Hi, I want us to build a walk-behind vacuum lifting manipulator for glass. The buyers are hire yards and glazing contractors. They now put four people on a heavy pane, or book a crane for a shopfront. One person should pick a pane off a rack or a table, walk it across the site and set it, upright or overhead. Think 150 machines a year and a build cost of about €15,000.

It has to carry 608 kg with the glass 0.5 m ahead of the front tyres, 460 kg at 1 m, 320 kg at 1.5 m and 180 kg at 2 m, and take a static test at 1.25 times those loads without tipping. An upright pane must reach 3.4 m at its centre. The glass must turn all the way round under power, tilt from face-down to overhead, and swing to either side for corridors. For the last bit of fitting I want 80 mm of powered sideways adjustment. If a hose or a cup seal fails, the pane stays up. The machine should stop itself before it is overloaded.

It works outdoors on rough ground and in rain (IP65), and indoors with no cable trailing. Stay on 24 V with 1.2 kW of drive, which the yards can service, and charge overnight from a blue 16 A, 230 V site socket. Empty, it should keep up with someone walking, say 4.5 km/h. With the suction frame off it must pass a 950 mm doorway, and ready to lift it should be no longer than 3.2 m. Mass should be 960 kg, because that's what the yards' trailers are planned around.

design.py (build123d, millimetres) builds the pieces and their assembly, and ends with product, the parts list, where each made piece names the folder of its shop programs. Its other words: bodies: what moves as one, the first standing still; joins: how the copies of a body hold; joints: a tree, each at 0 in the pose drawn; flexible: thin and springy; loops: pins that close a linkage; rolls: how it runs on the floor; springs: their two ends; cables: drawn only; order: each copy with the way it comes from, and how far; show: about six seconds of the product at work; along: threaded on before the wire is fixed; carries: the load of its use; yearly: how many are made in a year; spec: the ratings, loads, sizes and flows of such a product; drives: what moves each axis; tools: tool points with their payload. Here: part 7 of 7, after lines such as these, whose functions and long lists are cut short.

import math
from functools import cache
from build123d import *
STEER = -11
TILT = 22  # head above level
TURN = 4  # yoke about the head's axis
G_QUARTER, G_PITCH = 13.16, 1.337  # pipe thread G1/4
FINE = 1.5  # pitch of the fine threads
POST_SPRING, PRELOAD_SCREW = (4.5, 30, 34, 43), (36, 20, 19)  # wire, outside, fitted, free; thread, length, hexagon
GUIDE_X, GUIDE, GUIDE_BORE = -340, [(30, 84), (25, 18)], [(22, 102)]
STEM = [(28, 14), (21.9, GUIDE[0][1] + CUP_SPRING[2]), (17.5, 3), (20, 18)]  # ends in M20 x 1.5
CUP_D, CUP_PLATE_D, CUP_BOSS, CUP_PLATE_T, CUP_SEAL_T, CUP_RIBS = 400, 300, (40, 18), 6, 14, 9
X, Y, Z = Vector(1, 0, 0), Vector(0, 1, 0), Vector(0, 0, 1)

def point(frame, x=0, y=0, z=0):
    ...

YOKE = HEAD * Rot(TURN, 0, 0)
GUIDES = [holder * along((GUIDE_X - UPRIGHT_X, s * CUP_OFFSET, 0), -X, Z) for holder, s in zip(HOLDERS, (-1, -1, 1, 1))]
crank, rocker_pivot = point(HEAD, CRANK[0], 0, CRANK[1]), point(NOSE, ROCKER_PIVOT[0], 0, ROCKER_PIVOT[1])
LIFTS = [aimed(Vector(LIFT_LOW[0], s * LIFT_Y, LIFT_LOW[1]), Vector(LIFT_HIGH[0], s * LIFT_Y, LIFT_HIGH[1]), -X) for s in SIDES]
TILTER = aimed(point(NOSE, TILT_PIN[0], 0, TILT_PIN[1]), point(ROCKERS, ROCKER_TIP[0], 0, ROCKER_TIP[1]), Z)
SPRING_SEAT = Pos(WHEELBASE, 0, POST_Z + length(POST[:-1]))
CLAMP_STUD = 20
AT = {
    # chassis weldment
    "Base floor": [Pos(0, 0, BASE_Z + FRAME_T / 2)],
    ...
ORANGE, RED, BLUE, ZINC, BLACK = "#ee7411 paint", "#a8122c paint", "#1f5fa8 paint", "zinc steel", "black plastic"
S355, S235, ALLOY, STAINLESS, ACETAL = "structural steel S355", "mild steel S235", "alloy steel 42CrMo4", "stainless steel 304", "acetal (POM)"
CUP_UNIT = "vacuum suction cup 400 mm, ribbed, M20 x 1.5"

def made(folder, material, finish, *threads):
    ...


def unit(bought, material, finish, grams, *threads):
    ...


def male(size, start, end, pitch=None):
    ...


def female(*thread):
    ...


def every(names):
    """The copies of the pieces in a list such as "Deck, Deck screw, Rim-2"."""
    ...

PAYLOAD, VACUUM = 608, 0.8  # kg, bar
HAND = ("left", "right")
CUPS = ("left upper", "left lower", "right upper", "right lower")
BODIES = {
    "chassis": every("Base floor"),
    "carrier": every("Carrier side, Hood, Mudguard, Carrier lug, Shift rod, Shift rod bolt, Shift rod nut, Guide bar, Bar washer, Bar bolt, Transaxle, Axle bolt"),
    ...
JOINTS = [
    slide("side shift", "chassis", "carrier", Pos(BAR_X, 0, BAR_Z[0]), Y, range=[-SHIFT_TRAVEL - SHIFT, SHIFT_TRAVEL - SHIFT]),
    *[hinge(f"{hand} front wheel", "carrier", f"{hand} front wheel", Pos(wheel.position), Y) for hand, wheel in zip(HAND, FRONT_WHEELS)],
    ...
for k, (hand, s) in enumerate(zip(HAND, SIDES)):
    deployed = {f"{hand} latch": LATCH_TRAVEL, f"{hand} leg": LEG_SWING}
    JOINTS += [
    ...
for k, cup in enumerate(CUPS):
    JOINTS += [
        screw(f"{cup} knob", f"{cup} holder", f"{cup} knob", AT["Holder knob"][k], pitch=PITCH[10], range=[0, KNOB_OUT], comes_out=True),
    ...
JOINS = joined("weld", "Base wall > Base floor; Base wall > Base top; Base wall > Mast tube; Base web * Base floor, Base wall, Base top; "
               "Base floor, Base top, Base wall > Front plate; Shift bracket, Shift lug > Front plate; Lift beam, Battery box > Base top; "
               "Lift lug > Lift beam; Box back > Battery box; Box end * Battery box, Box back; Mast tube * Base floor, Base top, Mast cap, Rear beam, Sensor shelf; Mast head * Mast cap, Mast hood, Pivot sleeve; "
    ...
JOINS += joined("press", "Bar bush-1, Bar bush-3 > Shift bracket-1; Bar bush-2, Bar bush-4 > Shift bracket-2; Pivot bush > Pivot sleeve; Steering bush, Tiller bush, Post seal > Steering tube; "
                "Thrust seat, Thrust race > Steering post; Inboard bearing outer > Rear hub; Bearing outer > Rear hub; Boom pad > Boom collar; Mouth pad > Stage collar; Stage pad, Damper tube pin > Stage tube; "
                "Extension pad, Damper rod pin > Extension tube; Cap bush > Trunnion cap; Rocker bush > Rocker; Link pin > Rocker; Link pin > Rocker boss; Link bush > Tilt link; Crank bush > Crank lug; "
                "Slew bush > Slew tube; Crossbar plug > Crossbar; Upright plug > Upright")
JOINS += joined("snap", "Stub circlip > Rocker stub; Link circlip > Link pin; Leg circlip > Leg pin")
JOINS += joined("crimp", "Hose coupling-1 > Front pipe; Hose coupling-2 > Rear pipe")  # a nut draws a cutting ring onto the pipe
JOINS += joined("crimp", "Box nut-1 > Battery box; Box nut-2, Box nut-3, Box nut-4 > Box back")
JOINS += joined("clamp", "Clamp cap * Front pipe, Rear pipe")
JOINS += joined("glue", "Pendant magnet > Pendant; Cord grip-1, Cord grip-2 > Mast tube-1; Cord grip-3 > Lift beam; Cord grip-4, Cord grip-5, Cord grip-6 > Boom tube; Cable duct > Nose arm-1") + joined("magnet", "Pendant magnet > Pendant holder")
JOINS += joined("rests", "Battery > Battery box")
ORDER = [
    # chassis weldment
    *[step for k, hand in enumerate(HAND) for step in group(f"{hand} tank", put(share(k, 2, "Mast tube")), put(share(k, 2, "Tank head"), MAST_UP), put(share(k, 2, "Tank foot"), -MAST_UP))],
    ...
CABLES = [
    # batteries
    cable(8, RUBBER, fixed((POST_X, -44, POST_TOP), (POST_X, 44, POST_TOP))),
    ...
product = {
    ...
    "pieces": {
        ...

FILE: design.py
        "Slew bush": unit("dry bearing bush 30 x 34 x 30, steel-backed PTFE", "mild steel strip with sintered bronze and PTFE lining", "tin-plated steel", 45),
        "Crossbar plug": unit("tube end plug for tube 60 x 60 x 4", "HDPE", BLACK, 22),

        "Crossbar stop": {"bought": "ISO7380 M6x8"},
        "Hose tee": unit("tee block with three hose barbs 8 mm and ferrules", "brass", "nickel", 90),
        "Tee screw": {"bought": "ISO7380 M5x25"},
        "Cross sleeve": made("cross_sleeve", S355, ZINC),
        "Upright": made("upright", S355, ZINC),
        "Sleeve nut": unit("hexagon weld nut DIN 929 M10", "mild steel S235", ZINC, 10, female(10, 0, 8.4)),
        "Sleeve knob": unit("star knob 40, M10x20 stud with dog point 7 x 3, DIN 6336", "PA6-GF30", BLACK, 42, male(10, 0, -CLAMP_STUD)),
        "Upright plug": unit("tube end plug for tube 50 x 50 x 3", "HDPE", BLACK, 15),
        "Upright stop": {"bought": "ISO7380 M6x8"},
        "Holder sleeve": made("holder_sleeve", S355, ZINC),
        "Stem guide": made("stem_guide", S355, ZINC),
        "Holder nut": unit("hexagon weld nut DIN 929 M10", "mild steel S235", ZINC, 10, female(10, 0, 8.4)),
        "Holder knob": unit("star knob 50, M10x20 stud with dog point 7 x 3, DIN 6336", "PA6-GF30", BLACK, 58, male(10, 0, -CLAMP_STUD)),
        "Cup spring": made("cup_spring", STAINLESS, "stainless steel"),
        "Cup stem": made("cup_stem", ALLOY, ZINC),
        "Cup plate": unit(CUP_UNIT, "aluminium", "aluminium", 1200, female(20, 0, CUP_BOSS[1] + CUP_PLATE_T - 2, FINE)),
        "Cup seal": unit(CUP_UNIT, "rubber EPDM", "#8b929c plastic", 1250),
        "Cup elbow": unit("elbow hose barb fitting G1/4 with ferrule, hose 8 mm, nickel-plated brass", "brass", "nickel", 35, male(G_QUARTER, 2, -9, G_PITCH)),
    },
    "bodies": BODIES,
    "joins": JOINS,
    "joints": JOINTS,
    "loops": [
        *[{"between": [f"{hand} lift rod", "boom"], "at": rod.position, "axis": Y} for hand, (_, rod) in zip(HAND, LIFTS)],
        {"between": ["links", "head"], "at": crank, "axis": Y},
        {"between": ["tilt rod", "rockers"], "at": TILTER[1].position, "axis": Y},
    ],
    "springs": [*[{"copy": f"Cup spring-{k + 1}", "from": [f"{cup} holder", point(GUIDES[k], z=GUIDE[0][1])], "to": [f"{cup} cup", point(GUIDES[k], z=STEM[1][1])]} for k, cup in enumerate(CUPS)],
                {"copy": "Post spring-1", "from": ["steering", point(SPRING_SEAT)], "to": ["chassis", point(SPRING_SEAT, z=POST_SPRING[2])]}],
    "drives": [
        *[{"joint": f"{hand} front wheel", "by": ["Transaxle-1", f"Half shaft-{k + 1}"], "rated": 92, "peak": 250, "speed": 350, "brake": True, "with": f"{HAND[1 - k]} front wheel"}
          for k, hand in enumerate(HAND)],  # one motor and a differential
        {"joint": "side shift", "by": ["Shift motor-1", "Shift rod-1"], "rated": 6000, "peak": 7500, "speed": 8, "brake": True},
        {"joint": "lift", "by": ["Lift motor-1", "Lift rod-1"], "rated": 32600, "peak": 40000, "speed": 1.2, "brake": True},  # both actuators, boom level; at 60 deg half of it against 13100
        {"joint": "telescope", "by": ["Telescope motor-1", "Telescope rod-1"], "rated": 18000, "peak": 22500, "speed": 12, "brake": True},
        {"joint": "tilt", "by": ["Tilt motor-1", "Tilt rod-1"], "rated": 3150, "peak": 3900, "speed": 2.8, "brake": True},  # on the shortest lever, where the pane asks 2400; speed on the longest
        {"joint": "rotation", "by": ["Gear motor-1", "Gear shaft-1"], "rated": 600, "peak": 1000, "speed": 9, "brake": True},  # turns the rated pane 100 off centre, with the yoke straight
    ],
    # It tips at 1.84, 1.37, 1.25 and 1.55 times these loads. The overload switch stops travel and outward moves while the rear wheels still carry 100 kg, at 102 % of the 320;
    # the lifts' load pins stop them at 110 % of the chart.
    "tools": [{"on": "Crossbar-1", "at": point(YOKE, GUIDE_X - STEM[1][1] - CUP_BOSS[1] - CUP_PLATE_T - CUP_SEAL_T), "payload_kg": PAYLOAD}],
    "rolls": {"along": [-1, 0, 0], "wheels": [[f"{hand} {end} wheel", f"Tyre-{2 * j + k + 1}"] for j, end in enumerate(("front", "rear")) for k, hand in enumerate(HAND)]},
    "carries": [{"on": every("Cup plate"), "newtons": 9.81 * PAYLOAD}],
    "cables": CABLES,
    "order": ORDER,
    "show": [
        {"move": {"steering": -STEER, "tilt": -TILT, "rotation": -TURN}, "seconds": 1},
        {"move": {"roll": 400}, "seconds": 1},
        {"move": {"lift": 45, "tilt": -TILT - 45, "telescope": 600}, "seconds": 2},
        {"move": {"rotation": 90 - TURN, "side shift": 60}, "seconds": 1.5},
        {"move": {"lift": 0, "tilt": 0, "telescope": 0, "rotation": 0, "side shift": 0, "steering": 0}, "seconds": 2},
    ],
    "spec": {"grams": 960000, "volts": 24, "watts": 1200, "ip": 65,
             "flows": [{"of": "air", "bar": VACUUM, "in": point(AT["Tank elbow"][2], z=-15), "out": point(AT["Tank elbow"][0], z=-15), "bore": 5},
                       {"of": "air", "bar": VACUUM, "in": point(AT["Cup plate"][0], z=CUP_BOSS[1]), "out": point(AT["Cup elbow"][0], 0, 0, 10), "bore": 5}]},
}
